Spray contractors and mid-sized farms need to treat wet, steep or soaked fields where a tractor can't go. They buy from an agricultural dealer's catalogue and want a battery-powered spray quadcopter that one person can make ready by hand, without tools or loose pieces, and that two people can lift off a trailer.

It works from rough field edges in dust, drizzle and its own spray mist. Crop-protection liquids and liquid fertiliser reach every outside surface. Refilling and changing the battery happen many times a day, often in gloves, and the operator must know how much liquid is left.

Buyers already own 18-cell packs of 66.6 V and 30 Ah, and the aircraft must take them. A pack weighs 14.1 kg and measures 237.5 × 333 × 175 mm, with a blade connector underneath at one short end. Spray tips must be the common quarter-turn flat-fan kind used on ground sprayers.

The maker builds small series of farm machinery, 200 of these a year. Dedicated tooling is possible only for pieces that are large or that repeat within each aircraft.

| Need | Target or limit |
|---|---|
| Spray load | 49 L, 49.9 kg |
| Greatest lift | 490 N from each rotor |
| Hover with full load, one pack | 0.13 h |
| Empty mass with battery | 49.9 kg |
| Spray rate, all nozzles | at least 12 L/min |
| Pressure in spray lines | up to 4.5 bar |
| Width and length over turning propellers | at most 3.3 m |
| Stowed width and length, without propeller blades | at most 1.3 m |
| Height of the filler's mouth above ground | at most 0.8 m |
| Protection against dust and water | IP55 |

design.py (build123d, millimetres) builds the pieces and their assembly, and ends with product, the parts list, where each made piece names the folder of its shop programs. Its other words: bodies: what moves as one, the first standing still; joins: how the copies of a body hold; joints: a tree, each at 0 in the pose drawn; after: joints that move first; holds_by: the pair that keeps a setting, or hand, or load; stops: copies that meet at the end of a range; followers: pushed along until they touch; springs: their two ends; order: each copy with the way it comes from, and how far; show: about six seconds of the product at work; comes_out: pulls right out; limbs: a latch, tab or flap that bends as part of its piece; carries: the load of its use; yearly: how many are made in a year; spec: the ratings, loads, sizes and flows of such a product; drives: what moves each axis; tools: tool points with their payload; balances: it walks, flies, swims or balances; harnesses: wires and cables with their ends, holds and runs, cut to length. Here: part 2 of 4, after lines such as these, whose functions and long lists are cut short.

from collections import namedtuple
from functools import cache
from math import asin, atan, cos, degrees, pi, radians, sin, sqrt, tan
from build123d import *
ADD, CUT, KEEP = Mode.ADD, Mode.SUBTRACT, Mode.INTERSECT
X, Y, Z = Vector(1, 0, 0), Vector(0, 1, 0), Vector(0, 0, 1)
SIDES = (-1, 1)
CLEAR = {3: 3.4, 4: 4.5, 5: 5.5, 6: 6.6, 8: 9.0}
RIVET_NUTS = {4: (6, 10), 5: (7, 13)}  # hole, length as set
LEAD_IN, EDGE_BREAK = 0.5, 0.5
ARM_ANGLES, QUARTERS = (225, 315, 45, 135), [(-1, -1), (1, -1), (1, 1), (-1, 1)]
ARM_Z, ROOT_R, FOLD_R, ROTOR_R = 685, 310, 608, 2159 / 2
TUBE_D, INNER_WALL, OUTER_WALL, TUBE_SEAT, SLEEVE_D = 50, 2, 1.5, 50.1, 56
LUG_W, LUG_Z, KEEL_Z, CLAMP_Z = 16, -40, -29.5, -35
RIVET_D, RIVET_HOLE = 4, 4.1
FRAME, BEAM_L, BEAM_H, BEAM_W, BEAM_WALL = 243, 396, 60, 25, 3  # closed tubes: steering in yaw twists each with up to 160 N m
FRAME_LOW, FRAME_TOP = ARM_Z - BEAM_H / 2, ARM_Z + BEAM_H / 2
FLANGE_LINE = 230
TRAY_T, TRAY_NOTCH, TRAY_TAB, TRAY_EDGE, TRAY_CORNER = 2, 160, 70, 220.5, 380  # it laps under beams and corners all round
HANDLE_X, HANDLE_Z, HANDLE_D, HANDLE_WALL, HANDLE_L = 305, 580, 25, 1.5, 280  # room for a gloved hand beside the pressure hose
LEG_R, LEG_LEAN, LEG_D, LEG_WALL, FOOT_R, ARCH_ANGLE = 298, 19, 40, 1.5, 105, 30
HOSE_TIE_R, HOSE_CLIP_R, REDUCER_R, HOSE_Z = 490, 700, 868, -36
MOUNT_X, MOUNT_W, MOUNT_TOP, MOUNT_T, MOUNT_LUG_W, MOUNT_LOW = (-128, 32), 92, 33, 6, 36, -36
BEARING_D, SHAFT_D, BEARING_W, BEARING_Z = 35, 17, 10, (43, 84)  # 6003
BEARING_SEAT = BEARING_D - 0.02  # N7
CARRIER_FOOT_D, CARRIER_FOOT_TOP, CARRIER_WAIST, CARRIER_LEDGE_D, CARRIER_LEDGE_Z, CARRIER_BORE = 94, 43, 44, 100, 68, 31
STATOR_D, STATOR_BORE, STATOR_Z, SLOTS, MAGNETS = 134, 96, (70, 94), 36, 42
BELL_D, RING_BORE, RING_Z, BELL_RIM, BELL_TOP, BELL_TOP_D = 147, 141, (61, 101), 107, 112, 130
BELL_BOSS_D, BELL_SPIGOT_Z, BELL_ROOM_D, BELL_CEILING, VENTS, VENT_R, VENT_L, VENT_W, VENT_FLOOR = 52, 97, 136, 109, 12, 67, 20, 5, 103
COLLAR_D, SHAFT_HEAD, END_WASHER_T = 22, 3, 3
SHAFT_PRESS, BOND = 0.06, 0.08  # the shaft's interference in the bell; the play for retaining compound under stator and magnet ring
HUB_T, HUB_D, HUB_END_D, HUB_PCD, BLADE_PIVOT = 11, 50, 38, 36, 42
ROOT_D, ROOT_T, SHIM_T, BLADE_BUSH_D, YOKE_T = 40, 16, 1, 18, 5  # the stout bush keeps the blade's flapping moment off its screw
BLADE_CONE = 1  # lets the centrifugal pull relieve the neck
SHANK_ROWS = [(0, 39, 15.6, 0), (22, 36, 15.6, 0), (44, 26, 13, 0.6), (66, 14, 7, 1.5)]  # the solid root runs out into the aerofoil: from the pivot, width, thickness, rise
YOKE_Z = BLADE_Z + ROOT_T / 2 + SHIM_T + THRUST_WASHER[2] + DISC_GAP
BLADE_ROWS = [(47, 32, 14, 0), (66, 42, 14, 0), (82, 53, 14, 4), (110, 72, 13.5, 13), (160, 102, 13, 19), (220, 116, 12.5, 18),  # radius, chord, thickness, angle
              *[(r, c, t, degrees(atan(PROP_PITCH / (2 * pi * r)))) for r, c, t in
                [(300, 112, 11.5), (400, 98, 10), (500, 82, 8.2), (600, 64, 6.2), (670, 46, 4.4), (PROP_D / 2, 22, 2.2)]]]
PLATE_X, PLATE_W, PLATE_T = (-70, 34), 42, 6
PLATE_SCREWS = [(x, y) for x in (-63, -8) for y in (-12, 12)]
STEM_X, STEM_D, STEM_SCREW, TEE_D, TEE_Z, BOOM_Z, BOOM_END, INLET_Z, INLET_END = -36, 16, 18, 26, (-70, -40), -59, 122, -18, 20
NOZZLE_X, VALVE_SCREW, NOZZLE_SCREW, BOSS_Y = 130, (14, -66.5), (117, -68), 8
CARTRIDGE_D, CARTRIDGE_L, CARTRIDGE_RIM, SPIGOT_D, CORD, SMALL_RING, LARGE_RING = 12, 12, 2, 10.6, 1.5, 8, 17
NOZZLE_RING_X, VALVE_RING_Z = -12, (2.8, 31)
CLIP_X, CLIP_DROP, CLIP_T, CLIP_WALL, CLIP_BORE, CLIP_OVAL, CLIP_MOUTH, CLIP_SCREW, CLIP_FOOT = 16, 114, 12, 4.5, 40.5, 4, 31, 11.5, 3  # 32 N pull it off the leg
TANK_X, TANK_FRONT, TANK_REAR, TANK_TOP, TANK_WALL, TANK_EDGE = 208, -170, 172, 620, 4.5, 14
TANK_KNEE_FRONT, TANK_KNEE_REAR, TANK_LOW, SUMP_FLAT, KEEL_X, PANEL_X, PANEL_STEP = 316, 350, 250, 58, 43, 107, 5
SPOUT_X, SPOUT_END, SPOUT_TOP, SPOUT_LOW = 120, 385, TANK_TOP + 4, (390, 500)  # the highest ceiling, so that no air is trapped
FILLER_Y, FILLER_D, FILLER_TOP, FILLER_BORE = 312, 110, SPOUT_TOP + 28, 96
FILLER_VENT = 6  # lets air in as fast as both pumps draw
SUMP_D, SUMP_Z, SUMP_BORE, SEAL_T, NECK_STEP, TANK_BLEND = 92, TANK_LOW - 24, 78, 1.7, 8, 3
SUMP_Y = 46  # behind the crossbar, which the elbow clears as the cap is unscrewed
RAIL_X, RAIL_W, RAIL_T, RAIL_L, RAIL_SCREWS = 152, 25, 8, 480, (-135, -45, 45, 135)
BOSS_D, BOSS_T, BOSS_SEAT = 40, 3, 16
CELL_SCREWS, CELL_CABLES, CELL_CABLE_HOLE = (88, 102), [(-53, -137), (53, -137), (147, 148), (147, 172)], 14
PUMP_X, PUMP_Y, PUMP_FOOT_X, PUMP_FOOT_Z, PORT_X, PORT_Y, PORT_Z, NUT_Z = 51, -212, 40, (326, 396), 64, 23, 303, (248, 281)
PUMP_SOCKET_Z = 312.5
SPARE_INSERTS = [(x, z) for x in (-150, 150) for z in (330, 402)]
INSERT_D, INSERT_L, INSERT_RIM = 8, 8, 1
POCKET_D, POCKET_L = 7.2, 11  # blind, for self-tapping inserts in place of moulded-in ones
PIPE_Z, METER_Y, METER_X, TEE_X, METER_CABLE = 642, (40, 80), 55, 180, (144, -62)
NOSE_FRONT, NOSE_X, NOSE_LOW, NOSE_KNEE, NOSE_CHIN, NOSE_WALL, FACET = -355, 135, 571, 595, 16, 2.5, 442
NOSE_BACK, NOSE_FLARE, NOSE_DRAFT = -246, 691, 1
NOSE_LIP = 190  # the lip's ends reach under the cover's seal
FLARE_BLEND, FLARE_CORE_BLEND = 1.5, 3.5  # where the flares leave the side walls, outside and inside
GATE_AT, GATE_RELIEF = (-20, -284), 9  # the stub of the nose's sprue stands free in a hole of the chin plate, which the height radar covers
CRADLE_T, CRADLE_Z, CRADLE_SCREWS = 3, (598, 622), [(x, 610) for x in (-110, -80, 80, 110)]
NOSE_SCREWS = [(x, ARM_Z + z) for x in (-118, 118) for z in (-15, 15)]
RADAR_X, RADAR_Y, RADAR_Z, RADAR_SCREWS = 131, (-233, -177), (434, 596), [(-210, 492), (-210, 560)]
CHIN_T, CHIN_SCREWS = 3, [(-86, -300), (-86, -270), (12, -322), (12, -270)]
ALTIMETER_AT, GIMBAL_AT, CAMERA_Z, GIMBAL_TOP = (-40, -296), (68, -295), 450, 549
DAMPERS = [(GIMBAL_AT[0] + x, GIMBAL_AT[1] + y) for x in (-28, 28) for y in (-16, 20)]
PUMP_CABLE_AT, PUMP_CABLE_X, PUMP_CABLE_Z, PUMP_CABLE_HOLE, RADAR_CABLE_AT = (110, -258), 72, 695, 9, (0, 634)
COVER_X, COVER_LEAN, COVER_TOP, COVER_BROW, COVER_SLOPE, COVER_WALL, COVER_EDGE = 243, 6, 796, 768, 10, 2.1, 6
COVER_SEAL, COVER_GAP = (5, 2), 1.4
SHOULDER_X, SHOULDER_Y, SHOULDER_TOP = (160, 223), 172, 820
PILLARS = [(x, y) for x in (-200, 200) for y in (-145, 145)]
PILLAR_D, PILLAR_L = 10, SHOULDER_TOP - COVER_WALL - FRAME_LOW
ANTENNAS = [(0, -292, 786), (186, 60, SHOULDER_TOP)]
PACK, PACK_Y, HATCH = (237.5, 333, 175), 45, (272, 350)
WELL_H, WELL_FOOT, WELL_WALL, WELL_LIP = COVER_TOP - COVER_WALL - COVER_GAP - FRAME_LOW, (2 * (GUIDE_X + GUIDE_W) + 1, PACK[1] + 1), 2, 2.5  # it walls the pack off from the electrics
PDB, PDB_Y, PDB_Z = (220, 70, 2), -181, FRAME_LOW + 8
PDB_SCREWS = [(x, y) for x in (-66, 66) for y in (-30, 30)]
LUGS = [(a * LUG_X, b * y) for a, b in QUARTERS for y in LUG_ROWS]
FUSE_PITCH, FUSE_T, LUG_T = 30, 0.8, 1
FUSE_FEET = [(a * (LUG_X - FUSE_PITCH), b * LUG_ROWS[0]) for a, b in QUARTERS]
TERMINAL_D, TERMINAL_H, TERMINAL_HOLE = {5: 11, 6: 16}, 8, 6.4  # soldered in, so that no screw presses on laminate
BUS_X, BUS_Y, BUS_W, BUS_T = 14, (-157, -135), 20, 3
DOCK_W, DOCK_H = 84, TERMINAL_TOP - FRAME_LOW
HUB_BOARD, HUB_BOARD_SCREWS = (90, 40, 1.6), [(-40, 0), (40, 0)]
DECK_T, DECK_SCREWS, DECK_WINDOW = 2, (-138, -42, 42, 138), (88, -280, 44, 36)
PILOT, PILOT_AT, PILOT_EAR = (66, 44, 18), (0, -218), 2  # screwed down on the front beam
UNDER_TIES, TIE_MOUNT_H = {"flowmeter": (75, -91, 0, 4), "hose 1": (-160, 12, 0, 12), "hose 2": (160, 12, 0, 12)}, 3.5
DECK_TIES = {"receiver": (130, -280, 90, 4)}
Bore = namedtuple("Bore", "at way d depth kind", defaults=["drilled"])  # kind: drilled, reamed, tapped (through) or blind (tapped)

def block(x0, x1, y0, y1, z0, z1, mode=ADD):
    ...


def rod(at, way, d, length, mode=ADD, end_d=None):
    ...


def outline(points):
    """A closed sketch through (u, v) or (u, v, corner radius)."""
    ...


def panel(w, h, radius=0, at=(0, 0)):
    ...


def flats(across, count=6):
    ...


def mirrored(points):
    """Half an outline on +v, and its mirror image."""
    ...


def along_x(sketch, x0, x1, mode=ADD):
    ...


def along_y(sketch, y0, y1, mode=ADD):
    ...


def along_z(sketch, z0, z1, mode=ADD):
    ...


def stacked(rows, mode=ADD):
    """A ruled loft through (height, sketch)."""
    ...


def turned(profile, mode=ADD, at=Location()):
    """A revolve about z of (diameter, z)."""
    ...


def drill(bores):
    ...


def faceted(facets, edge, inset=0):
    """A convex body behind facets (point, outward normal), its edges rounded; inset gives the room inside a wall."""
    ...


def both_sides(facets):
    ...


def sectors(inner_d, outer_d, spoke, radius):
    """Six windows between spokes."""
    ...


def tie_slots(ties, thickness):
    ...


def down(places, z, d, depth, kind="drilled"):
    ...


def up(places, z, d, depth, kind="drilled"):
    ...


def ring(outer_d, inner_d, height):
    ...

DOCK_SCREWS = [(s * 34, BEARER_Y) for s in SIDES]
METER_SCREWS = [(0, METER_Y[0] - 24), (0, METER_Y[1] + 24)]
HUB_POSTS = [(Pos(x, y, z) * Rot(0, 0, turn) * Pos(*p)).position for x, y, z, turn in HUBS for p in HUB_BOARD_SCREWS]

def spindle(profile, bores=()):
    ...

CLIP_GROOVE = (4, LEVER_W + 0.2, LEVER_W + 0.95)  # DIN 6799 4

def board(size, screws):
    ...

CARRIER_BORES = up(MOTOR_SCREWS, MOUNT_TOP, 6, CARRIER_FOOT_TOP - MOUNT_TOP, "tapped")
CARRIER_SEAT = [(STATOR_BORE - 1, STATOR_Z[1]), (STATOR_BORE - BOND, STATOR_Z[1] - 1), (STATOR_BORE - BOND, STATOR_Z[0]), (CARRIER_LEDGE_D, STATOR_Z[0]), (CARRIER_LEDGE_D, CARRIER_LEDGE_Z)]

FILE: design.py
CARRIER_LOWER = [(BEARING_D + 1, MOUNT_TOP), (BEARING_SEAT, MOUNT_TOP + LEAD_IN), (BEARING_SEAT, BEARING_Z[0] + BEARING_W), (CARRIER_BORE, BEARING_Z[0] + BEARING_W)]
CARRIER_UPPER = [(BEARING_D + 1, STATOR_Z[1]), (BEARING_SEAT, STATOR_Z[1] - LEAD_IN), (BEARING_SEAT, BEARING_Z[1]), (CARRIER_BORE, BEARING_Z[1])]


@cache
def make_stator_carrier():
    with BuildPart() as part:
        turned([*CARRIER_SEAT, (CARRIER_WAIST, CARRIER_LEDGE_Z), (CARRIER_WAIST, CARRIER_FOOT_TOP), (CARRIER_FOOT_D, CARRIER_FOOT_TOP), (CARRIER_FOOT_D, MOUNT_TOP),
                *CARRIER_LOWER, *reversed(CARRIER_UPPER)])
        along_z(sectors(CARRIER_WAIST + 2, STATOR_BORE - 6, 4, 5.5), CARRIER_LEDGE_Z, STATOR_Z[1], CUT)
        drill(CARRIER_BORES)
    return part.part


HUB_SCREWS = [(HUB_PCD / 2 * cos(radians(a)), HUB_PCD / 2 * sin(radians(a))) for a in (45, 135, 225, 315)]
BELL_BORES = down(HUB_SCREWS, BELL_TOP, 6, BELL_TOP - BELL_SPIGOT_Z, "tapped")
BELL_UNDER = [(COLLAR_D, STATOR_Z[1]), (COLLAR_D, BELL_SPIGOT_Z), (RING_BORE - 1, BELL_SPIGOT_Z), (RING_BORE - BOND, BELL_SPIGOT_Z + LEAD_IN), (RING_BORE - BOND, RING_Z[1]),
              (BELL_D, RING_Z[1]), (BELL_D, BELL_RIM)]


@cache
def make_bell():
    with BuildPart() as part:
        turned([*BELL_UNDER, (BELL_TOP_D, BELL_TOP), (SHAFT_D, BELL_TOP), (SHAFT_D, STATOR_Z[1])])
        turned([(BELL_BOSS_D, BELL_SPIGOT_Z), (BELL_ROOM_D, BELL_SPIGOT_Z), (BELL_ROOM_D, RING_Z[1]), (BELL_BOSS_D, RING_Z[1])], CUT)
        along_z(sectors(BELL_BOSS_D, BELL_ROOM_D, 4, 6.5), RING_Z[1], BELL_CEILING, CUT)  # the spokes fan air through the vents
        with BuildSketch(Plane.XY.offset(VENT_FLOOR)):
            with PolarLocations(VENT_R, VENTS, 180 / VENTS):
                SlotOverall(VENT_L, VENT_W, rotation=90)
        extrude(amount=BELL_TOP - VENT_FLOOR, mode=CUT)
        drill(BELL_BORES)
    return part.part


SHAFT_END = BEARING_Z[0] + 0.3
SHAFT_PROFILE = [(SHAFT_D - 1, SHAFT_END), (SHAFT_D, SHAFT_END + 1), (SHAFT_D, STATOR_Z[1]), (SHAFT_D + SHAFT_PRESS, STATOR_Z[1] + 1), (SHAFT_D + SHAFT_PRESS, BELL_TOP),
                 (COLLAR_D - 0.05, BELL_TOP), (COLLAR_D - 0.05, BELL_TOP + SHAFT_HEAD)]
SHAFT_BORES = up([(0, 0)], SHAFT_END, 8, 16, "blind")


@cache
def make_motor_shaft():
    return spindle(SHAFT_PROFILE, SHAFT_BORES)


BEARING_SPACER = (COLLAR_D, SHAFT_D + 0.5, BEARING_Z[1] - BEARING_Z[0] - BEARING_W)
END_WASHER = (COLLAR_D, 8.5, END_WASHER_T)
BLADE_BUSH = (BLADE_BUSH_D - 0.2, 8.2, YOKE_Z - BELL_TOP - HUB_T)  # the screw clamps it solid


def make_bearing_spacer():
    return ring(*BEARING_SPACER)


def make_end_washer():
    return ring(*END_WASHER)


def make_blade_bush():
    return ring(*BLADE_BUSH)


def make_blade_shim():
    return ring(HUB_END_D, BLADE_BUSH_D + 0.2, SHIM_T)


PIVOTS = [(s * BLADE_PIVOT, 0) for s in (1, -1)]
HUB_BORES = [*up(HUB_SCREWS, 0, CLEAR[6], HUB_T), *up(PIVOTS, 0, 8, HUB_T, "tapped")]
YOKE_BORES = up(PIVOTS, 0, 8.5, YOKE_T)


def dog_bone(waist, *middle):
    with BuildSketch() as sketch:
        Rectangle(2 * BLADE_PIVOT, waist)
        with Locations(*PIVOTS):
            Circle(HUB_END_D / 2)
        for d in middle:
            Circle(d / 2)
        fillet([v for v in sketch.vertices() if abs(abs(v.Y) - waist / 2) < 1e-4], 6.5)
    return sketch.sketch


@cache
def make_propeller_hub():
    with BuildPart() as part:
        along_z(dog_bone(28, HUB_D), 0, HUB_T)
        rod((0, 0, 0), Z, COLLAR_D, HUB_T, CUT)
        rod((0, 0, 0), Z, COLLAR_D + 2 * LEAD_IN, LEAD_IN, CUT, COLLAR_D)
        drill(HUB_BORES)
    return part.part


@cache
def make_blade_clamp():
    with BuildPart() as part:
        along_z(dog_bone(18), 0, YOKE_T)
        drill(YOKE_BORES)
    return part.part


def chord_line(row, hand, side):
    """Points from leading to trailing edge on a blade section's upper (1) or lower (-1) skin."""
    radius, chord, thick, angle = row
    points = []
    for f in (0, 0.015, 0.06, 0.15, 0.3, 0.5, 0.7, 0.87, 1):
        half = 5 * thick * (0.2969 * sqrt(f) - 0.126 * f - 0.3516 * f ** 2 + 0.2843 * f ** 3 - 0.1036 * f ** 4) + 0.5 * f  # NACA, with a 1 mm trailing edge
        p = Vector(radius - BLADE_PIVOT, 8 + (0.28 - f) * chord, 0.16 * max(chord - 30, 0) * f * (1 - f) + side * half).rotate(Axis.X, angle)
        points.append(Vector(p.X, hand * p.Y, p.Z + max(radius - BLADE_ROWS[1][0], 0) * tan(radians(BLADE_CONE))))
    return points


def blade(hand):
    with BuildPart() as part:
        sections = []
        for row in BLADE_ROWS:
            skin = [*reversed(chord_line(row, hand, 1)), *chord_line(row, hand, -1)[1:]]
            sections.append(Face(Wire([Edge.make_spline(skin, parameters=list(range(len(skin)))), Edge.make_line(skin[-1], skin[0])])))
        loft(sections)
        turned([(0, -ROOT_T / 2), (ROOT_D, -ROOT_T / 2, 1), (ROOT_D, ROOT_T / 2, 1), (0, ROOT_T / 2)])
        loft([Plane.YZ.offset(x) * panel(w, t, 3, (0, z)) for x, w, t, z in SHANK_ROWS], ruled=True)
        rod((0, 0, -ROOT_T / 2), Z, BLADE_BUSH_D, ROOT_T, CUT)
    return part.part


@cache
def make_blade_ccw():
    return blade(1)


@cache
def make_blade_cw():
    return blade(-1)


# Spray bars

STEM_SCREWS = [(STEM_X + a * STEM_SCREW / sqrt(2), b * STEM_SCREW / sqrt(2)) for a in SIDES for b in SIDES]  # two serve on each arm
CLIP_SCREWS = [(CLIP_X + s * CLIP_SCREW, 0) for s in SIDES]
PLATE_BORES = [*up([*STEM_SCREWS, *CLIP_SCREWS], 0, 4, PLATE_T, "tapped"), *up(PLATE_SCREWS, 0, CLEAR[4], PLATE_T)]


@cache
def make_nozzle_plate():
    with BuildPart() as part:
        along_z(panel(PLATE_X[1] - PLATE_X[0], PLATE_W, 5, (sum(PLATE_X) / 2, 0)), 0, PLATE_T)
        drill(PLATE_BORES)
    return part.part


def flange(plan, thickness, seat, turn=0):
    """A moulded flange under z = 0 that thins along x, for draft; it has its thickness where the screws' heads begin."""
    slope = tan(radians(0.7))
    with BuildPart() as part:
        along_z(outline(plan), -2 * thickness, 0)
        along_y(outline([(40, 0), (-40, 0), *[(x, (abs(x) - seat) * slope - thickness) for x in (-40, 0, 40)]]), -40, 40, KEEP)
    return part.part.rotate(Axis.Z, turn)


def boom_way(s):
    with BuildPart() as part:
        rod((s * BOOM_END, 0, BOOM_Z), X * -s, 11, BOOM_END, end_d=8.6)
        if s > 0:
            rod((INLET_END, 0, INLET_Z), -X, 6.4, INLET_END, end_d=6)
            rod((INLET_END, 0, INLET_Z), -X, CARTRIDGE_D - 0.08, CARTRIDGE_L)  # a seat that grips, without draft
    return part.part


def stem_way():
    with BuildPart() as part:
        turned([(0, TEE_Z[0]), (20, TEE_Z[0]), (19.4, TEE_Z[1] - 7), (11, TEE_Z[1] - 3), (10.2, -4), (0, -4)])
    return part.part


BOOM_SCREWS = [(s * x, z) for x, z in (VALVE_SCREW, NOZZLE_SCREW) for s in SIDES]


@cache
def make_spray_bar():
    with BuildPart() as part:
        turned([(0, 0), (STEM_D, 0), (STEM_D, TEE_Z[1]), (TEE_D, TEE_Z[1] - 4), (TEE_D, TEE_Z[0]), (0, TEE_Z[0])])
        add(flange(mirrored([(STEM_SCREW + 5, 5, 4), (0, 10), (-STEM_SCREW - 5, 5, 4)]), 3, STEM_SCREW - 3.8, 90))
        for s in SIDES:
            turned([(0, 0), (17, 0), (17, 40), (15, 41), (15, 79), (17, 80), (17, BOOM_END), (0, BOOM_END)], at=Pos(0, 0, BOOM_Z) * Rot(0, s * 90, 0))
        rod((0, 0, INLET_Z), X, STEM_D - 0.5, INLET_END)
        for x, z in BOOM_SCREWS:
            for s in SIDES:
                rod((x, 0, z), Y * s, 7, BOSS_Y + 1, end_d=6.6)
        add([stem_way(), boom_way(-1), boom_way(1)], mode=CUT)
        for x, z in BOOM_SCREWS:
            for s in SIDES:
                rod((x, 0, z), Y * s, 2.2, 14, CUT, 2.5)
        drill(down([(0, s * STEM_SCREW) for s in SIDES], 0, CLEAR[4], 3))
    return part.part


def clip_outline(inset):
    with BuildSketch() as sketch:
        with Locations((0, -CLIP_DROP)):
            SlotCenterToCenter(2 * CLIP_OVAL, CLIP_BORE + 2 * (CLIP_WALL - inset), rotation=90)
        stem = [(13 - inset, -2), (8 - inset, -18), (8 - inset, -CLIP_DROP)]
        add(outline([*stem, *[(-y, z) for y, z in reversed(stem)]][::-1]))
        with Locations((0, -CLIP_DROP)):
            SlotCenterToCenter(2 * CLIP_OVAL, CLIP_BORE + 2 * inset, rotation=90, mode=CUT)
        mouth = [(CLIP_MOUTH / 2 - 3 + inset, -CLIP_DROP), (CLIP_MOUTH / 2 + 3 + inset, -CLIP_DROP - 32)]
        add(outline([*mouth, *[(-y, z) for y, z in reversed(mouth)]][::-1]), mode=CUT)
    return sketch.sketch


def clip_pocket(grow):
    side = [(10 + grow, -1), (5 + grow, -17), (5 + grow, CLIP_OVAL + CLIP_BORE / 2 + 2.8 - CLIP_DROP - grow)]
    return outline([*side, *[(-y, z) for y, z in reversed(side)]][::-1])


@cache
def make_stowage_clip():
    with BuildPart() as part:
        for s in SIDES:
            loft([Plane.YZ * clip_outline(0), Plane.YZ.offset(s * CLIP_T / 2) * clip_outline(0.12)], ruled=True)
            loft([Plane.YZ.offset(s * 1.4) * clip_pocket(0), Plane.YZ.offset(s * CLIP_T / 2) * clip_pocket(0.12)], ruled=True, mode=CUT)
        add(flange(mirrored([(17, 6, 3), (0, 17), (-17, 6, 3)]), CLIP_FOOT, CLIP_SCREW - 3.8))
        drill(down([(s * CLIP_SCREW, 0) for s in SIDES], 0, CLEAR[4], CLIP_FOOT))
    return part.part


# Tank

FRONT_INSERTS = [*[(s * PUMP_X + a * PUMP_FOOT_X, TANK_FRONT, z) for s in SIDES for a in SIDES for z in PUMP_FOOT_Z], *[(x, TANK_FRONT + PANEL_STEP, z) for x, z in SPARE_INSERTS]]
TOP_BOSSES = [(s * RAIL_X, y) for s in SIDES for y in RAIL_SCREWS]
TANK_BORES = down(TOP_BOSSES, TANK_TOP, BOSS_SEAT, TANK_WALL + 2)
TANK_MOUTHS = [*down([(0, FILLER_Y)], SPOUT_TOP, FILLER_D - NECK_STEP, TANK_WALL + 2), *up([(0, SUMP_Y)], TANK_LOW, SUMP_D - NECK_STEP, TANK_WALL + 2)]
RAIL_Z = TANK_TOP + BOSS_T
RAIL_BORES = [*up([(0, y) for y in RAIL_SCREWS], 0, CLEAR[5], RAIL_T), *up([(0, s * FLANGE_LINE) for s in SIDES], 0, CLEAR[6], RAIL_T)]


@cache
def tank_form(inset):
    front, rear, sump = Vector(TANK_X, TANK_FRONT, TANK_KNEE_FRONT), Vector(TANK_X, TANK_REAR, TANK_KNEE_REAR), Vector(SUMP_FLAT, SUMP_Y, TANK_LOW)
    chin, roof = (front, (0, TANK_LOW - TANK_KNEE_FRONT, TANK_FRONT + SUMP_FLAT - SUMP_Y)), ((0, 0, TANK_TOP), Z)
    with BuildPart() as part:
        add(faceted([*both_sides([(front, X), (front, (rear - sump).cross(front - sump))]), (front + Y * PANEL_STEP, -Y), (rear, Y), roof, (sump, -Z),
                     chin, (rear, (0, TANK_KNEE_REAR - TANK_LOW, SUMP_Y + SUMP_FLAT - TANK_REAR))], TANK_EDGE, inset))
        add(faceted([*both_sides([((KEEL_X, -150, 0), (1, -0.07, 0))]), ((0, TANK_FRONT + 18, TANK_KNEE_FRONT), (0, -1, -0.5)), ((0, SUMP_Y - 52, 0), Y), ((0, 0, 325), Z),
                     ((0, 0, TANK_LOW + 4), -Z)], 8, inset))
        fillet(part.edges(Select.NEW), TANK_BLEND + inset)
        add(faceted([*both_sides([((SPOUT_X, 0, 0), X)]), ((0, 100, 0), -Y), ((0, SPOUT_END, 0), Y), ((0, 0, SPOUT_TOP), Z),
                     ((0, TANK_REAR, SPOUT_LOW[0]), (0, SPOUT_LOW[1] - SPOUT_LOW[0], TANK_REAR - SPOUT_END))], TANK_EDGE, inset))
        fillet(part.edges(Select.NEW), TANK_BLEND + inset)
        add(faceted([*both_sides([((PANEL_X, TANK_FRONT, 0), (0.4, -1, 0)), ((140, 0, 0), X)]), (front, -Y), ((0, -120, 0), Y), roof, chin], TANK_EDGE, inset))
        for at in FRONT_INSERTS:  # the wall closes behind each pocket
            turned([(0, -1), (POCKET_D + 2 * inset, -1), (POCKET_D + 2 * inset, POCKET_L + inset, 3 + inset), (0, POCKET_L + inset)], CUT, Location(Plane(at, z_dir=Y)))
            if inset:
                fillet(part.edges(Select.NEW), 1.6)
    return part.part


@cache
def make_tank():
    with BuildPart() as part:
        add(tank_form(0))
        add(tank_form(TANK_WALL), mode=CUT)
        drill([*TANK_BORES, *TANK_MOUTHS])
    return part.part


@cache
def make_tank_rail():
    with BuildPart() as part:
        along_z(panel(RAIL_W, RAIL_L), 0, RAIL_T)
        drill(RAIL_BORES)
    return part.part


def make_sump_gasket():
    return ring(SUMP_D - 1, SUMP_BORE, 2)


def make_filler_gasket():
    return ring(FILLER_D - 1, FILLER_BORE + 6, 2)


# Nose and cover

@cache
def nose_form(inset):
    """The nose's outside, or with its wall as inset the mould's core: a tub that flares under the cover's overhang."""
    draft, slope = tan(radians(NOSE_DRAFT)), NOSE_CHIN / (NOSE_KNEE - NOSE_LOW)
    drawn_in = (FRAME_TOP - NOSE_KNEE) * draft
    corner = (NOSE_X, NOSE_X - FACET + drawn_in * sqrt(2), NOSE_KNEE)
    shared = [*both_sides([(corner, (1, -1, -draft * sqrt(2)))]), ((0, NOSE_BACK, FRAME_TOP), (0, 1, -draft)), ((0, 0, FRAME_TOP + 10), Z)]
    with BuildPart() as part:
        add(faceted([*shared, *both_sides([(corner, (1, 0, -draft)), (corner, (1, 0, -slope)), (corner, (1, -1, -slope * sqrt(2)))]), ((0, NOSE_FRONT, FRAME_TOP), (0, -1, -draft)),
                     ((0, NOSE_FRONT + drawn_in, NOSE_KNEE), (0, -1, -slope)), ((0, 0, NOSE_LOW), -Z)], 4, inset))
        add(faceted([*both_sides([((NOSE_X, NOSE_X - FACET + 2, FRAME_TOP), (1, -1, -2 * draft)), ((NOSE_X, 0, NOSE_FLARE), (1, 0, -1.2))]),
                     ((0, NOSE_BACK - 1, FRAME_TOP), (0, 1, -2 * draft)), ((0, -330, 0), -Y), ((0, 0, NOSE_FLARE - 20), -Z), shared[-1]], 4, inset))
        seam = Compound(part.edges(Select.NEW))
        split(bisect_by=Plane.XY.offset(FRAME_TOP + inset), keep=Keep.BOTTOM)
        fillet([edge for edge in part.edges() if seam.distance_to(edge @ 0.5) < 1e-3], FLARE_CORE_BLEND if inset else FLARE_BLEND)
    return part.part


NOSE_BACK_BORES = [*[Bore((x, -FRAME, z), -Y, CLEAR[4], 8) for x, z in (*NOSE_SCREWS, *CRADLE_SCREWS)], Bore((PUMP_CABLE_X, -FRAME, PUMP_CABLE_Z), -Y, PUMP_CABLE_HOLE, 8),
                   Bore((RADAR_CABLE_AT[0], -FRAME, RADAR_CABLE_AT[1]), -Y, 16, 8)]


@cache
def make_nose():
    with BuildPart() as part:
        add(nose_form(0))
        lip = [(NOSE_BACK - 1, NOSE_LIP, 1.5), (NOSE_LIP - FACET + 2, NOSE_LIP, 1.5), (NOSE_X - FACET + 2, NOSE_X)]
        along_z(outline([(x, y, *r) for y, x, *r in mirrored(lip)]), FRAME_TOP - NOSE_WALL, FRAME_TOP)
        for x, z in (*NOSE_SCREWS, *CRADLE_SCREWS):
            rod((x, -FRAME, z), -Y, 9.6, 5.6, end_d=10)
        add(nose_form(NOSE_WALL), mode=CUT)
        for x, y in CHIN_SCREWS:
            rod((x, y, NOSE_LOW), Z, 10, 10, end_d=9.6)
        drill([*NOSE_BACK_BORES, *up(CHIN_SCREWS, NOSE_LOW, 5, 10), *up([ALTIMETER_AT, GIMBAL_AT], NOSE_LOW, 18, NOSE_WALL),
               *up([*DAMPERS, *ALTIMETER_SCREWS], NOSE_LOW, 7, NOSE_WALL), *up([PUMP_CABLE_AT], NOSE_LOW, PUMP_CABLE_HOLE, NOSE_WALL)])
    return part.part


def cradle_cheek(front):
    """The side view of a cheek behind y = front."""
    return [(front, CRADLE_Z[1]), (-198, CRADLE_Z[1], 6), (-198, 480, 6), (-226, 480, 6), (-230, CRADLE_Z[0], 3), (front, CRADLE_Z[0])]


@cache
def make_radar_cradle():
    t = CRADLE_T
    with BuildPart() as part:
        plan = [(-FRAME, RADAR_X + t, 2 * t), (3 * t - FRAME, RADAR_X + t), (3 * t - FRAME, RADAR_X), (t - FRAME, RADAR_X, t)]
        along_z(outline([(x, y, *r) for y, x, *r in mirrored(plan)]), *CRADLE_Z)
        for s in SIDES:
            along_x(outline(cradle_cheek(3 * t - FRAME)), *sorted((s * RADAR_X, s * (RADAR_X + t))))
        drill([*[Bore((x, -FRAME, z), Y, CLEAR[4], t) for x, z in CRADLE_SCREWS], *[Bore((s * RADAR_X, y, z), X * s, CLEAR[4], t) for y, z in RADAR_SCREWS for s in SIDES]])
    return part.part


ALTIMETER_SCREWS = [(ALTIMETER_AT[0] + s * 28, ALTIMETER_AT[1]) for s in SIDES]


@cache
def make_chin_plate():
    with BuildPart() as part:
        along_z(outline([(-94, -264, 4), (-94, -322, 4), (-86, -330, 4), (94, -330, 4), (104, -320, 4), (104, -264, 4)]), 0, CHIN_T)
        drill([*up(CHIN_SCREWS, 0, CLEAR[4], CHIN_T), *up([*DAMPERS, *ALTIMETER_SCREWS], 0, CLEAR[3], CHIN_T), *up([ALTIMETER_AT, GIMBAL_AT], 0, 18, CHIN_T),
               *up([GATE_AT], 0, GATE_RELIEF, CHIN_T)])
    return part.part


@cache
def cover_form(inset):
    """The cover's outside, or with its wall as inset the forming tool; both run on below the rim."""
    lean, skirt = tan(radians(COVER_LEAN)), ((0, 0, FRAME_TOP - 30), -Z)
    with BuildPart() as part:
        add(faceted([*both_sides([((COVER_X, 0, FRAME_TOP), (1, 0, lean)), *[((FACET / 2, s * FACET / 2, FRAME_TOP), (1, s, lean * sqrt(2))) for s in SIDES]]),
                     ((0, NOSE_FRONT, FRAME_TOP), (0, -1, lean)), ((0, COVER_X, FRAME_TOP), (0, 1, lean)), ((0, 0, COVER_TOP), Z),
                     ((0, NOSE_FRONT, COVER_BROW), (0, -tan(radians(COVER_SLOPE)), 1)), skirt], COVER_EDGE, inset))
        for s in SIDES:
            add(faceted([((s * SHOULDER_X[0], 0, SHOULDER_TOP), (-s, 0, 0.65)), ((s * SHOULDER_X[1], 0, SHOULDER_TOP), (s, 0, 0.15)), ((0, 0, SHOULDER_TOP), Z),
                         *[((0, a * SHOULDER_Y, SHOULDER_TOP), (0, a, 0.6)) for a in SIDES], ((0, 0, COVER_TOP - 16), -Z)], COVER_EDGE, inset))
            fillet(part.edges(Select.NEW), COVER_WALL + inset)
        x, y, z = ANTENNAS[0]
        turned([(0, z - inset), (80 - inset, z - inset), (110 - 2.4 * inset, z - 24), (0, z - 24)], at=Pos(x, y))
    return part.part


COVER_BORES = [*down(PILLARS, SHOULDER_TOP, 5, COVER_WALL), *[Bore(at, -Z, 16.5, COVER_WALL) for at in ANTENNAS]]


@cache
def make_top_cover():
    with BuildPart() as part:
        add(cover_form(0))
        add(cover_form(COVER_WALL), mode=CUT)
        split(bisect_by=Plane.XY.offset(FRAME_TOP + COVER_GAP), keep=Keep.TOP)
        along_z(panel(*HATCH, 8, (0, PACK_Y)), COVER_TOP - 10, SHOULDER_TOP, CUT)
        drill(COVER_BORES)
    return part.part


PILLAR_BORES = [*up([(0, 0)], 0, 4, 10, "blind"), *down([(0, 0)], PILLAR_L, 4, 10, "blind")]


@cache
def make_cover_pillar():
    return spindle([(PILLAR_D, 0), (PILLAR_D, PILLAR_L)], PILLAR_BORES)


DECK_BORES = [*down([(x, -FLANGE_LINE) for x in DECK_SCREWS], DECK_T, CLEAR[4], DECK_T), *down([(p.X, p.Y) for p in HUB_POSTS[:2]], DECK_T, CLEAR[3], DECK_T)]


@cache
def make_deck():
    x, y, w, h = DECK_WINDOW
    with BuildPart() as part:
        along_z(outline([(-175, -220, 4), (-175, -258, 4), (-123, -310, 4), (123, -310, 4), (175, -258, 4), (175, -220, 4)]), 0, DECK_T)
        along_z(panel(w, h, 8, (x, y)), 0, DECK_T, CUT)
        tie_slots(DECK_TIES, DECK_T)
        drill(DECK_BORES)
    return part.part


@cache
def make_power_board():
    with BuildPart() as part:
        add(board(PDB, PDB_SCREWS))
        drill(up([*[(s * BUS_X, BUS_Y[0] - PDB_Y) for s in SIDES], *LUGS, *FUSE_FEET], 0, TERMINAL_HOLE, PDB[2]))
    return part.part


@cache
def make_hub_board():
    return board(HUB_BOARD, HUB_BOARD_SCREWS)


@cache
def make_bus_bar():
    with BuildPart() as part:
        along_z(panel(BUS_W, BUS_Y[1] - BUS_Y[0] + 16, 3, (0, sum(BUS_Y) / 2)), 0, BUS_T)
        drill(up([(0, y) for y in BUS_Y], 0, CLEAR[6], BUS_T))
    return part.part


# Standard parts

CAP_HEADS = {3: (5.5, 2.5), 4: (7, 3), 5: (8.5, 4), 6: (10, 5), 8: (13, 6)}  # ISO 4762: head, key

BUTTON_HEADS = {3: (5.7, 2), 4: (7.6, 2.5), 5: (9.5, 3), 6: (10.5, 4), 8: (14, 5)}  # ISO 7380
LOCK_NUTS = {3: (5.5, 2.4, 4), 4: (7, 3.2, 5), 5: (8, 4.7, 6.2), 6: (10, 5.2, 7)}  # ISO 10511: flats, hexagon, height


@cache
def cap_screw(d, length):
    head, key = CAP_HEADS[d]
    with BuildPart() as part:
        turned([(0, -length), (d * 0.8, -length), (d, d / 10 - length), (d, 0), (head, 0), (head, 0.9 * d), (0.9 * head, d), (0, d)])
        along_z(flats(key), 0.45 * d, d, CUT)
    return part.part


@cache
def button_screw(d, length):
    head, key = BUTTON_HEADS[d]
    with BuildPart() as part:
        turned([(0, -length), (d * 0.8, -length), (d, d / 10 - length), (d, 0), (head, 0), (head, 0.08 * d), (0.9 * head, 0.22 * d), (1.25 * key, 0.55 * d), (0, 0.55 * d)])
        along_z(flats(key), 0.2 * d, d, CUT)
    return part.part


@cache
def tapping_screw(d, length):
    with BuildPart() as part:
        turned([(0, -length), (d / 5, -length), (d, 0.8 * d - length), (d, 0), (1.9 * d, 0), (1.9 * d, 0.48 * d), (1.25 * d, 0.83 * d), (0, 0.83 * d)])
        for w, h in ((d, d / 5), (d / 5, d)):
            along_z(panel(w, h), 0.4 * d, d, CUT)
    return part.part


@cache
def lock_nut(d):
    across, hexagon, height = LOCK_NUTS[d]
    with BuildPart() as part:
        along_z(flats(across), 0, hexagon)
        rod((0, 0, hexagon), Z, 0.94 * across, height - hexagon, end_d=0.8 * across)
        rod((0, 0, 0), Z, d, height, CUT)
    return part.part


@cache
def thin_nut(d, across, height):
    with BuildPart() as part:
        along_z(flats(across), 0, height)
        rod((0, 0, 0), Z, d, height, CUT)
    return part.part


@cache
def blind_rivet(wall):
    grip = (SLEEVE_D - TUBE_D) / 2 + wall + 0.2
    with BuildPart() as part:
        turned([(2, -8), (RIVET_D, -8), (5.4, -7), (5.4, -grip), (RIVET_HOLE, -grip), (RIVET_HOLE, 0), (8, 0), (7.6, 0.6), (4, 1.3), (2, 1.3)])
    return part.part


@cache
def dowel(d, length):
    return spindle([(0.8 * d, 0), (d, d / 10), (d, length - d / 10), (0.8 * d, length)])


@cache
def solid_rivet(d, grip):
    return spindle([(d / 2, 0.6 * d), (1.4 * d, 0.35 * d), (1.75 * d, 0), (d, 0), (d, -grip), (1.75 * d, -grip), (1.4 * d, -grip - 0.35 * d), (d / 2, -grip - 0.6 * d)])


@cache
def disc_spring(outer, inner, t, height):
    with BuildPart() as part:
        turned([(outer, 0), (outer, t), (inner, height), (inner, height - t)])
    return part.part


@cache
def o_ring(bore):
    with BuildPart() as part:
        Torus((bore + CORD) / 2, CORD / 2)
    return part.part


def ring_groove(bore, at):
    """The groove for an O-ring of this bore, which is squeezed by a fifth."""
    turned([(bore + 0.5, -1), (bore + 4, -1), (bore + 4, 1), (bore + 0.5, 1)], CUT, at)


@cache
def terminal(d):
    return spindle([(TERMINAL_D[d], 0), (TERMINAL_D[d], -TERMINAL_H), (TERMINAL_HOLE - 0.2, -TERMINAL_H), (TERMINAL_HOLE - 0.2, -TERMINAL_H - PDB[2])], down([(0, 0)], 0, d, TERMINAL_H - 0.5))


@cache
def terminal_screw(d, length):
    """With its captive conical spring washer, pressed flat."""
    with BuildPart() as part:
        with Locations((0, 0, d / 4)):
            add(button_screw(d, length))
        rod((0, 0, 0), Z, 2 * d + 1, d / 4)
    return part.part


@cache
def make_arm_fuse():
    with BuildPart() as part:
        along_z(panel(FUSE_PITCH + 11, 12, 2), 0, FUSE_T)
        along_z(panel(16, 12.4, 1), -3, 4)
        drill(up([(s * FUSE_PITCH / 2, 0) for s in SIDES], 0, CLEAR[5], FUSE_T))
    return part.part


@cache
def make_tie_mount():
    with BuildPart() as part:
        along_z(panel(12.5, 12.5, 1), 0, 1)
        along_z(panel(8, 4, 0.5), 1, TIE_MOUNT_H)
        block(-2, 2, -3, 3, 1, TIE_MOUNT_H - 1.2, CUT)
    return part.part


@cache
def rivet_nut(d):
    hole, length = RIVET_NUTS[d]
    with BuildPart() as part:
        turned([(d + 0.8, 0), (hole, 0), (hole, BEAM_WALL), (hole + 2.4, BEAM_WALL), (hole + 2.4, BEAM_WALL + 1.2), (hole, BEAM_WALL + 1.2), (hole, length),
                (d, length), (d, BEAM_WALL + 1), (d + 0.8, BEAM_WALL + 1)])
    return part.part


@cache
def e_clip():
    with BuildPart() as part:
        add(ring(9, CLIP_GROOVE[0], 0.7))
        block(-5, 0, -1.7, 1.7, 0, 1, CUT)
    return part.part


@cache
def insert():
    with BuildPart() as part:
        turned([(4, 0), (5, 0), (5, -6), (4, -6)])
    return part.part


@cache
def tank_insert():
    with BuildPart() as part:
        turned([(5, INSERT_RIM), (10, INSERT_RIM), (10, 0), (INSERT_D, 0), (INSERT_D, -INSERT_L), (5, -INSERT_L)])
    return part.part


@cache
def grommet(seat, wall, bore):
    with BuildPart() as part:
        turned([(bore, -1.5), (seat + 2, -1.5), (seat + 2, 0), (seat, 0), (seat, wall), (seat + 1.4, wall), (seat - 0.6, wall + 1.5), (bore, wall + 1.5)])
    return part.part


@cache
def make_handle_plug():
    grip = HANDLE_D - 2 * HANDLE_WALL + 0.08
    with BuildPart() as part:
        turned([(0, 0), (19, 0), (19, -10), (grip - 1, -10), (grip, -9), (grip, 0), (HANDLE_D, 0), (HANDLE_D, 1.5, 1), (0, 1.5)])
    return part.part


@cache
def thumb_screw():
    return spindle([(16, 7), (20, 5.5), (20, 2), (10, 2), (10, 0), (4, 0), (4, -10)])


# Bought units

@cache
def make_stator():
    low, high = STATOR_Z
    with BuildPart() as part:
        with BuildSketch(Plane.XY.offset(low)):
            Circle(STATOR_D / 2)
            Circle(STATOR_BORE / 2, mode=CUT)
            with PolarLocations(STATOR_D / 2, SLOTS, 180 / SLOTS):
                Rectangle(30, 1.6, mode=CUT)
        extrude(amount=high - low)
        with BuildSketch(Plane.XY.offset(low - 4)):  # coil ends
            with PolarLocations(58.5, SLOTS):
                Rectangle(12, 7.4)
        extrude(amount=high - low + 8)
    return part.part


@cache
def make_magnet_ring():
    with BuildPart() as part:
        turned([(RING_BORE, RING_Z[0]), (BELL_D - 1, RING_Z[0]), (BELL_D, RING_Z[0] + 0.5), (BELL_D, RING_Z[1]), (RING_BORE, RING_Z[1])])
        with BuildSketch(Plane.XY.offset(STATOR_Z[0])):
            with PolarLocations(STATOR_D / 2 + 2.3, MAGNETS):
                Rectangle(3.4, 8.4)
        extrude(amount=STATOR_Z[1] - STATOR_Z[0])
    return part.part


@cache
def make_nozzle_body():
    x, z = NOZZLE_SCREW[0] - NOZZLE_X, NOZZLE_SCREW[1] - BOOM_Z
    with BuildPart() as part:
        turned([(0, 8), (14, 8), (16, 7), (16, -32), (0, -32)])
        rod((0, 0, 0), -X, SPIGOT_D, 16)
        ring_groove(SMALL_RING, Pos(NOZZLE_RING_X, 0, 0) * Rot(0, 90, 0))
        for s in SIDES:
            along_y(outline([(0, -3), (x - 3.5, -3, 3), (x - 3.5, z - 3.5, 3), (0, z - 3.5)]), *sorted((s * (BOSS_Y + 1), s * (BOSS_Y + 3))))
        block(-4, 0, -BOSS_Y - 1, BOSS_Y + 1, z - 3.5, -3)
        drill([Bore((0, 0, 0), -X, 6, 16), Bore((0, 0, 3), -Z, 7, 35), Bore((x, -12, z), Y, 3.2, 24)])
    return part.part


@cache
def make_nozzle_cap():
    with BuildPart() as part:
        turned([(0, -14), (22, -14), (26, -18), (26, -26), (29, -27), (29, -37), (24, -39), (0, -39)])
        along_y(outline([(-18, -25, 2), (-20, -38, 1), (20, -38, 1), (18, -25, 2)]), -2.5, 2.5)
        drill([Bore((0, 0, -14), -Z, 16, 20), Bore((0, 0, -14), -Z, 13, 25)])
    return part.part


@cache
def make_nozzle_tip():
    with BuildPart() as part:
        turned([(6, -28), (15.8, -28), (15.8, -34), (13, -34), (13, -43), (9, -46), (1.6, -46), (1.6, -42), (6, -40)])
        block(-7, 7, -0.6, 0.6, -46, -44, CUT)
    return part.part


@cache
def make_drip_valve():
    x, z = VALVE_SCREW[0], VALVE_SCREW[1] - TEE_Z[0]
    with BuildPart() as part:
        turned([(0, 34), (SPIGOT_D, 34), (SPIGOT_D, 22), (14, 20), (14, 5.5), (19.6, 5.5), (19.7, 0),
                (30, 0), (30, -14), (18, -16), (18, -19), (14, -20), (14, -21), (23, -22), (23, -26), (15, -27), (15, -29), (0, -29)])
        for bore, height in zip((LARGE_RING, SMALL_RING), VALVE_RING_Z):
            ring_groove(bore, Pos(0, 0, height))
        drill([Bore((0, 0, 34), -Z, 6, 27), Bore((-8, 0, BOOM_Z - TEE_Z[0]), X, 5, 16)])  # inlet and outlets
        block(-x - 4, x + 4, -15.5, -9, -4, 0)
        for s in SIDES:
            block(s * (x - 3.5), s * (x + 4), -11, -9, 0, z + 3.5)
            rod((s * x, -12, z), Y, 3.2, 4, CUT)
    return part.part


@cache
def make_hose_cartridge():
    with BuildPart() as part:
        turned([(5, -CARTRIDGE_L), (CARTRIDGE_D - 1, -CARTRIDGE_L), (CARTRIDGE_D, 1 - CARTRIDGE_L), (CARTRIDGE_D, 0), (14, 0), (14, CARTRIDGE_RIM), (5, CARTRIDGE_RIM)])
    return part.part


@cache
def make_reducer():
    with BuildPart() as part:
        turned([(8, 3), (22, 3), (22, 27), (15, 33), (15, 54), (5, 54), (5, 33), (8, 27)])
    return part.part


@cache
def make_cable_tie():
    with BuildPart() as part:
        for grow, mode in ((1.2, ADD), (0, CUT)):
            a, b = TUBE_D / 2 + grow, 11 + grow
            lean = asin((a - b) / -HOSE_Z)
            with BuildSketch(Plane.YZ):
                Circle(a)
                with Locations((0, HOSE_Z)):
                    Circle(b)
                side = [(b * cos(lean), HOSE_Z - b * sin(lean)), (a * cos(lean), -a * sin(lean))]
                add(outline([*side, *[(-y, z) for y, z in reversed(side)]]))
            extrude(amount=3.6, mode=mode)
    return part.part


@cache
def make_hose_clip():
    with BuildPart() as part:
        rod((-6, 0, HOSE_Z), X, 16, 12)
        block(-6, 6, -6, 6, -30, -TUBE_D / 2)
        block(-6, 6, -4.5, 4.5, HOSE_Z - 9, HOSE_Z, CUT)
        drill([Bore((-6, 0, HOSE_Z), X, 12, 12), Bore((0, 0, -SLEEVE_D / 2), -Z, 8.4, 9), Bore((0, 0, -SLEEVE_D / 2), Z, RIVET_HOLE, 3)])
    return part.part


@cache
def make_leg_clip():
    with BuildPart() as part:
        rod((-6, 0, LEG_D / 2 + 10), X, 16, 12)
        block(-9, 9, -6, 6, LEG_D / 2 - 2, LEG_D / 2 + 3)
        block(-6, 6, -4.5, 4.5, LEG_D / 2 + 10, LEG_D, CUT)
        drill([Bore((-6, 0, LEG_D / 2 + 10), X, 12, 12), Bore((-9, 0, 0), X, LEG_D, 18)])
    return part.part


@cache
def make_hose_tee():
    with BuildPart() as part:
        rod((0, -30, 0), Y, 21, 60)
        rod((0, 0, 0), -X, 20.9, 30)
        along_z(panel(16, 28, 3, (11, 0)), 3, 11)
        drill([Bore((0, -30, 0), Y, 8, 60), Bore((0, 0, 0), -X, 7.9, 30), *up([(14, -10), (14, 10)], 3, CLEAR[3], 8)])
    return part.part


@cache
def make_hose_fork():
    with BuildPart() as part:
        rod((0, 0, -52), Z, 21, 26)
        along_z(panel(38, 18, 8), -30, -20)
        for s in SIDES:
            rod((s * 11, 0, -25), Z, 21, 22)
        block(-12, 12, -3.5, 3.5, -28, -22, CUT)
        drill([Bore((0, 0, -52), Z, 8, 27), *down([(-11, 0), (11, 0)], 0, 8, 25)])
    return part.part


@cache
def make_flowmeter():
    top = FRAME_LOW - TRAY_T
    with BuildPart() as part:
        along_z(panel(80, 100, 8, (0, sum(METER_Y) / 2)), top - 24, top)
        for y in METER_Y:
            rod((-METER_X, y, PIPE_Z), X, 20, 2 * METER_X)
        for s in SIDES:  # one channel a side
            drill([*[Bore((s * METER_X, y, PIPE_Z), X * -s, 8, METER_X - 16) for y in METER_Y], Bore((s * 20, METER_Y[0], PIPE_Z), Y, 7.5, METER_Y[1] - METER_Y[0])])
        drill(down(METER_SCREWS, top, 4, 10))
    return part.part


CAP_LOW, ELBOW_Z, ELBOW_END = -13, -58, 32  # from the mouth of the neck


@cache
def neck(d, bore, height):
    with BuildPart() as part:
        turned([(bore, -TANK_WALL), (d - NECK_STEP - 0.2, -TANK_WALL), (d - NECK_STEP - 0.2, 0), (d + 6, 0), (d + 6, 3), (d, 3), (d, height - 1), (d - 2, height), (bore, height)])
    return part.part


@cache
def make_tank_boss():
    return spindle([(BOSS_D - 2, BOSS_T), (BOSS_D, BOSS_T - 1), (BOSS_D, 0), (BOSS_SEAT - 0.2, 0), (BOSS_SEAT - 0.2, -10)], down([(0, 0)], BOSS_T, 5, 10))


@cache
def make_sump_cap():
    with BuildPart() as part:
        turned([(21, CAP_LOW), (46, CAP_LOW), (100, -6), (100, 19), (SUMP_D, 19), (SUMP_D, -SEAL_T), (60, -SEAL_T), (56, 34), (0, 34), (0, 32), (52, 32), (56, -SEAL_T), (21, -SEAL_T)])
        with Locations((0, 0, 5)), PolarLocations(51, 10):
            Box(8, 5, 26)
        with Locations((0, 0, 15)), PolarLocations(28, 8):
            Box(10, 12, 28, mode=CUT)
    return part.part


@cache
def make_sump_elbow():
    with BuildPart() as part:
        turned([(0, -3), (21, -3), (21, -22), (19, -24), (19, ELBOW_Z - 10, 8), (0, ELBOW_Z - 10)])
        rod((0, 0, ELBOW_Z), Y, 18, 12)
        rod((0, 12, ELBOW_Z), Y, 21, ELBOW_END - 12)
        drill([Bore((0, 0, -3), -Z, 11, 1 - ELBOW_Z), Bore((0, 0, ELBOW_Z), Y, 8, ELBOW_END)])
    return part.part


@cache
def make_filler_cap():
    roof = SEAL_T
    with BuildPart() as part:
        turned([(FILLER_D, -20), (FILLER_D + 8, -20), (FILLER_D + 8, roof + 1), (FILLER_D, roof + 4), (30, roof + 5), (28, roof + 11), (FILLER_VENT, roof + 11), (FILLER_VENT, roof),
                (FILLER_D, roof)])
        with Locations((0, 0, -8)), PolarLocations(FILLER_D / 2 + 4, 12):
            Box(5, 10, 22)
    return part.part


@cache
def make_strainer():
    with BuildPart() as part:
        turned([(86, SEAL_T), (FILLER_BORE + 5, SEAL_T), (FILLER_BORE + 5, 0), (FILLER_BORE - 1, 0), (76, -70), (0, -70), (0, -68), (72, -68)])
        for z in (-20, -50):
            with Locations((0, 0, z)), PolarLocations(42, 8):
                Box(16, 24, 25, mode=CUT)
    return part.part


PUMP_BACK = TANK_FRONT - INSERT_RIM - PUMP_Y


def pump(side):
    """side: 1 with the ports toward the tank, -1 with the head turned round."""
    y = side * PORT_Y
    with BuildPart() as part:
        turned([(0, 406), (61, 406, 4), (61, 356), (56, 354), (56, 346), (67, 346), (67, 328), (64, 327), (68, 322), (68, 311), (56, 308), (54, 296), (30, 293), (0, 293)])
        turned([(0, 327), (8.1, 327), (8.1, 364), (52, 364), (52, 400), (0, 400)], CUT)
        along_y(panel(98, 92, 7, (0, PUMP_SOCKET_Z + 46)), PUMP_BACK - 4, PUMP_BACK)
        block(-20, 20, 27, PUMP_BACK - 4, 330, 392)
        for s in SIDES:  # screws between the pump's feet and its plate
            for z in (345, 376):
                rod((s * (PUMP_FOOT_X - 3), PUMP_BACK - 4, z), -Y, 5.5, 2, end_d=4)
        with PolarLocations(34, 3, 180, 270):
            with Locations((0, 0, 344)):
                Cylinder(4, 26)
                Cylinder(2.75, 16, align=(Align.CENTER, Align.CENTER, Align.MIN))
        rod((-PORT_X, y, PORT_Z), X, 19, 2 * PORT_X)
        for s in SIDES:
            rod((s * 36, y, PORT_Z), X * s, 24, 16)
            turned([(0, PORT_Z + 11), (22, PORT_Z + 11, 6), (22, NUT_Z[1]), (18, NUT_Z[1]), (18, NUT_Z[0] + 9), (0, NUT_Z[0] + 9)], at=Pos(s * PORT_X, y))
        drill([Bore((-PORT_X, y, PORT_Z), X, 7.9, 2 * PORT_X), *down([(s * PORT_X, y) for s in SIDES], PORT_Z + 5, 8, 60)])
        drill([*[Bore((s * PUMP_FOOT_X, PUMP_BACK, z), -Y, CLEAR[5], 4) for s in SIDES for z in PUMP_FOOT_Z], *down([(0, 0)], 406, 3, 6)])
    return part.part


@cache
def make_left_pump():
    return pump(1)


@cache
def make_right_pump():
    return pump(-1)


@cache
def make_pump_rotor():
    return spindle([(50, 399.8), (50, 364.2), (8, 364.2), (8, 327.5)])


@cache
def make_hose_nut():
    low, high = NUT_Z
    with BuildPart() as part:
        turned([(0, high), (26, high), (26, high - 12), (21, high - 12), (21, low + 2), (18, low), (0, low)])
        along_z(flats(22), low + 6, high - 12)
        drill([Bore((0, 0, high), -Z, 18, high - low - 8), Bore((0, 0, low), Z, 12.3, 8)])
    return part.part


@cache
def make_load_cell():
    low = RAIL_Z + RAIL_T
    with BuildPart() as part:
        along_y(outline([(81, FRAME_LOW), (110, FRAME_LOW), (110, FRAME_LOW - 3), (166, FRAME_LOW - 3), (166, low), (138, low), (138, low + 3), (81, low + 3)]), -9, 9)
        drill([*[Bore((x, -9, low + 12), Y, 13, 18) for x in (119, 129)], *down([(x, 0) for x in CELL_SCREWS], FRAME_LOW, CLEAR[5], 21), *up([(RAIL_X, 0)], low, 6, 15)])
    return part.part


@cache
def make_radar():
    (front, rear), (low, high) = RADAR_Y, RADAR_Z
    with BuildPart() as part:
        along_y(panel(2 * RADAR_X, high - low, 3, (0, (low + high) / 2)), front, rear)
        with BuildSketch(Plane.XZ.offset(-front)):
            with Locations((0, (low + high) / 2)), GridLocations(20.5, 0, 12, 1):
                Rectangle(20, high - low - 16)
        extrude(amount=3, taper=40)
        for x0, x1 in ((-128, -104), (-100, -52), (-48, -2), (2, 48), (52, 100), (104, 128)):  # ribbed underside
            for y0, y1 in ((front + 4, front + 28), (front + 31, rear - 4)):
                block(x0, x1, y0, y1, low, low + 5, CUT)
        for x, s in ((-76, 1), (-25, -1), (25, 1), (76, -1)):  # cross braces
            with Locations(Pos(x, (front + rear) / 2, low + 2.5) * Rot(0, 0, s * 45)):
                Box(69, 2, 5)
        block(-RADAR_X, RADAR_X, rear - 4, rear, low - 10, low + 3)
        for s in SIDES:  # screws of the radome
            for z in (low + 4, low + 58, low + 122):
                rod((s * (RADAR_X - 4), front, z), -Y, 5.5, 1.5, end_d=4)
        drill([Bore((s * RADAR_X, y, z), X * -s, 4, 10) for y, z in RADAR_SCREWS for s in SIDES])
    return part.part


@cache
def make_altimeter():
    with BuildPart() as part:
        along_z(panel(68, 40, 3), -12, 0)
        along_z(panel(76, 48, 3), -33, -12)
        drill(down([(-28, 0), (28, 0)], 0, 3, 8))
    return part.part


@cache
def make_damper():
    height = NOSE_LOW - CHIN_T - GIMBAL_TOP
    with BuildPart() as part:
        turned([(3, 0), (10, 0), (10, 2), (16, 5, 2), (16, height - 5, 2), (10, height - 2), (10, height), (3, height), (3, height - 7), (0, height - 7), (0, 7), (3, 7)])
    return part.part


@cache
def make_gimbal_base():
    top = GIMBAL_TOP - CAMERA_Z
    with BuildPart() as part:
        along_z(panel(68, 48, 6, (0, 2)), top - 3, top)
        turned([(0, top - 3), (34, top - 3), (34, 80), (6, 80), (6, 66), (0, 66)])
        drill(down([(x - GIMBAL_AT[0], y - GIMBAL_AT[1]) for x, y in DAMPERS], top, CLEAR[3], 3))
    return part.part


@cache
def make_gimbal_yaw_arm():
    with BuildPart() as part:
        along_x(outline([(0, 62), (0, 70), (32, 70, 10), (53, 42, 10), (53, 0), (47, 0), (47, 39, 6), (29, 62, 6)]), -15, 15)
        turned([(0, 61), (34, 61), (37, 63), (37, 79.8), (0, 79.8)])
        rod((0, 43, 0), Y, 32, 10)
        drill([Bore((0, 0, 80), -Z, 6.1, 14.2), Bore((0, 43, 0), Y, 6.1, 8.2)])
    return part.part


@cache
def make_gimbal_roll_arm():
    with BuildPart() as part:
        along_z(outline([(0, 33), (0, 38), (-47, 38, 14), (-47, 0), (-42, 0), (-42, 33, 9)]), -11, 11)
        rod((0, 33, 0), Y, 32, 9.8)
        rod((0, 33, 0), Y, 6, 18)
        turned([(0, 48), (34, 48), (38, 46), (38, 34), (6.1, 34), (6.1, 44.2), (0, 44.2)], at=Rot(0, -90, 0))
    return part.part


@cache
def make_camera():
    with BuildPart() as part:
        block(-14, 32, -20, 20, -24, 24)
        fillet(part.edges(), 3)
        rod((-14, 0, 0), -X, 36, 19.8)
        rod((-14, 0, 0), -X, 6, 30)
        turned([(0, 19), (21, 19), (21, 23), (15, 23), (15, 28), (11, 28), (9, 26), (0, 26)], at=Pos(8, 0, 0) * Rot(90, 0, 0))
    return part.part


@cache
def make_cover_seal():
    corner = FACET - COVER_X
    plan = outline([(x, y) for y, x in mirrored([(COVER_X, corner), (corner, COVER_X), (-corner, COVER_X), (NOSE_FRONT, FACET + NOSE_FRONT)])])
    with BuildPart() as part:
        with BuildSketch(Plane.XY.offset(FRAME_TOP)):
            add(plan)
            offset(amount=-COVER_SEAL[0], mode=CUT)
        extrude(amount=COVER_SEAL[1])
    return part.part


@cache
def make_hatch_seal():
    width, thickness = COVER_SEAL
    with BuildPart() as part:
        for grow, mode in ((WELL_LIP + width, ADD), (WELL_LIP, CUT)):
            along_z(panel(HATCH[0] + 2 * grow, HATCH[1] + 2 * grow, 8 + grow), 0, thickness, mode)
    return part.part


@cache
def make_nose_seal():
    with BuildPart() as part:
        block(-192, 192, NOSE_BACK - 1, -FRAME, FRAME_TOP - 3, FRAME_TOP)
    return part.part


@cache
def make_antenna():
    with BuildPart() as part:
        add(spindle([(40, 10), (72, 8), (78, 6), (78, 0), (16, 0), (16, -12)]))
        rod((0, 26, 5), Z, 14, 6.5)  # safety button
    return part.part


@cache
def make_battery():
    w, length, h = PACK
    with BuildPart() as part:
        along_z(panel(w, length, 8), 0, h)
        along_z(panel(w - 30, length - 70, 8), 0, 4, CUT)
        block(-42.5, 42.5, -length / 2, -139.5, 0, DOCK_H, CUT)
        block(-30.1, 30.1, -162.1, -141.9, DOCK_H, 35, CUT)
        along_x(outline([(-80, h), (-70, h + 34, 10), (70, h + 34, 10), (80, h), (62, h), (56, h + 22, 6), (-56, h + 22, 6), (-62, h)]), -14, 14)
        for s in SIDES:
            with Locations((s * w / 2, 0, 118)), GridLocations(0, 200, 1, 2):
                Box(4, 90, 70, mode=CUT)
    return part.part


@cache
def make_battery_dock():
    with BuildPart() as part:
        block(-DOCK_W / 2, DOCK_W / 2, -145, -95, 0, DOCK_H)
        stacked([(z, panel(w, w - 40, 2, (0, -107))) for z, w in ((DOCK_H, 60), (31, 60), (35, 56))])
        drill([*down([(s * BUS_X, BUS_Y[1]) for s in SIDES], DOCK_H, 6, 9), *up(DOCK_SCREWS, 0, 4, 10)])
    return part.part


@cache
def module(w, length, h):
    with BuildPart() as part:
        along_z(panel(w, length, 4), 0, h)
        chamfer(part.edges().group_by(Axis.Z)[-1], 1.5)
    return part.part


@cache
def make_autopilot():
    ears = [(x, -FLANGE_LINE - PILOT_AT[1]) for x in DECK_SCREWS[1:3]]
    with BuildPart() as part:
        add(module(*PILOT))
        along_z(panel(2 * ears[1][0] + 12, 14, 4, (0, ears[1][1])), 0, PILOT_EAR)
        drill(up(ears, 0, 4.2, PILOT_EAR))
    return part.part


@cache
def make_radio():
    with BuildPart() as part:
        add(module(56, 56, 20))
        along_z(panel(40, 40, 4), 20, 28)
        along_z(sectors(16, 37, 2, 1), 21, 28, CUT)
        for s in SIDES:
            rod((s * 18, 28, 13), Y, 9, 90, end_d=7)
    return part.part


@cache
def make_converter():
    with BuildPart() as part:
        add(module(46, 74, 24))
        with Locations((0, 0, 24)), GridLocations(7, 0, 5, 1):
            Box(4, 74, 12, mode=CUT)
    return part.part


# Places

def aim(at, way):
    return Location(Plane(at, z_dir=way))


def each(frames, *places):
    return [frame * place for frame in frames for place in places or [Location()]]


def clamp_screws(places, z, width=LUG_W):
    return [aim((x, width / 2, z), Y) for x in places]


def side_rivets(places):
    return [aim((x, s * SLEEVE_D / 2, 0), Y * s) for s in SIDES for x in places]


def from_above(places, z):
    return [Pos(x, y, z) for x, y in places]


def from_below(places, z):
    return [aim((x, y, z), -Z) for x, y in places]


ARMS = [Rot(0, 0, angle) * Pos(0, 0, ARM_Z) for angle in ARM_ANGLES]
ROOTS, FOLDS, PODS = (each(ARMS, Pos(radius, 0, 0)) for radius in (ROOT_R, FOLD_R, ROTOR_R))
CUPS = each(ARMS, Pos(LEG_R, 0, -BEAM_H / 2) * Rot(0, 90 - LEG_LEAN, 0))
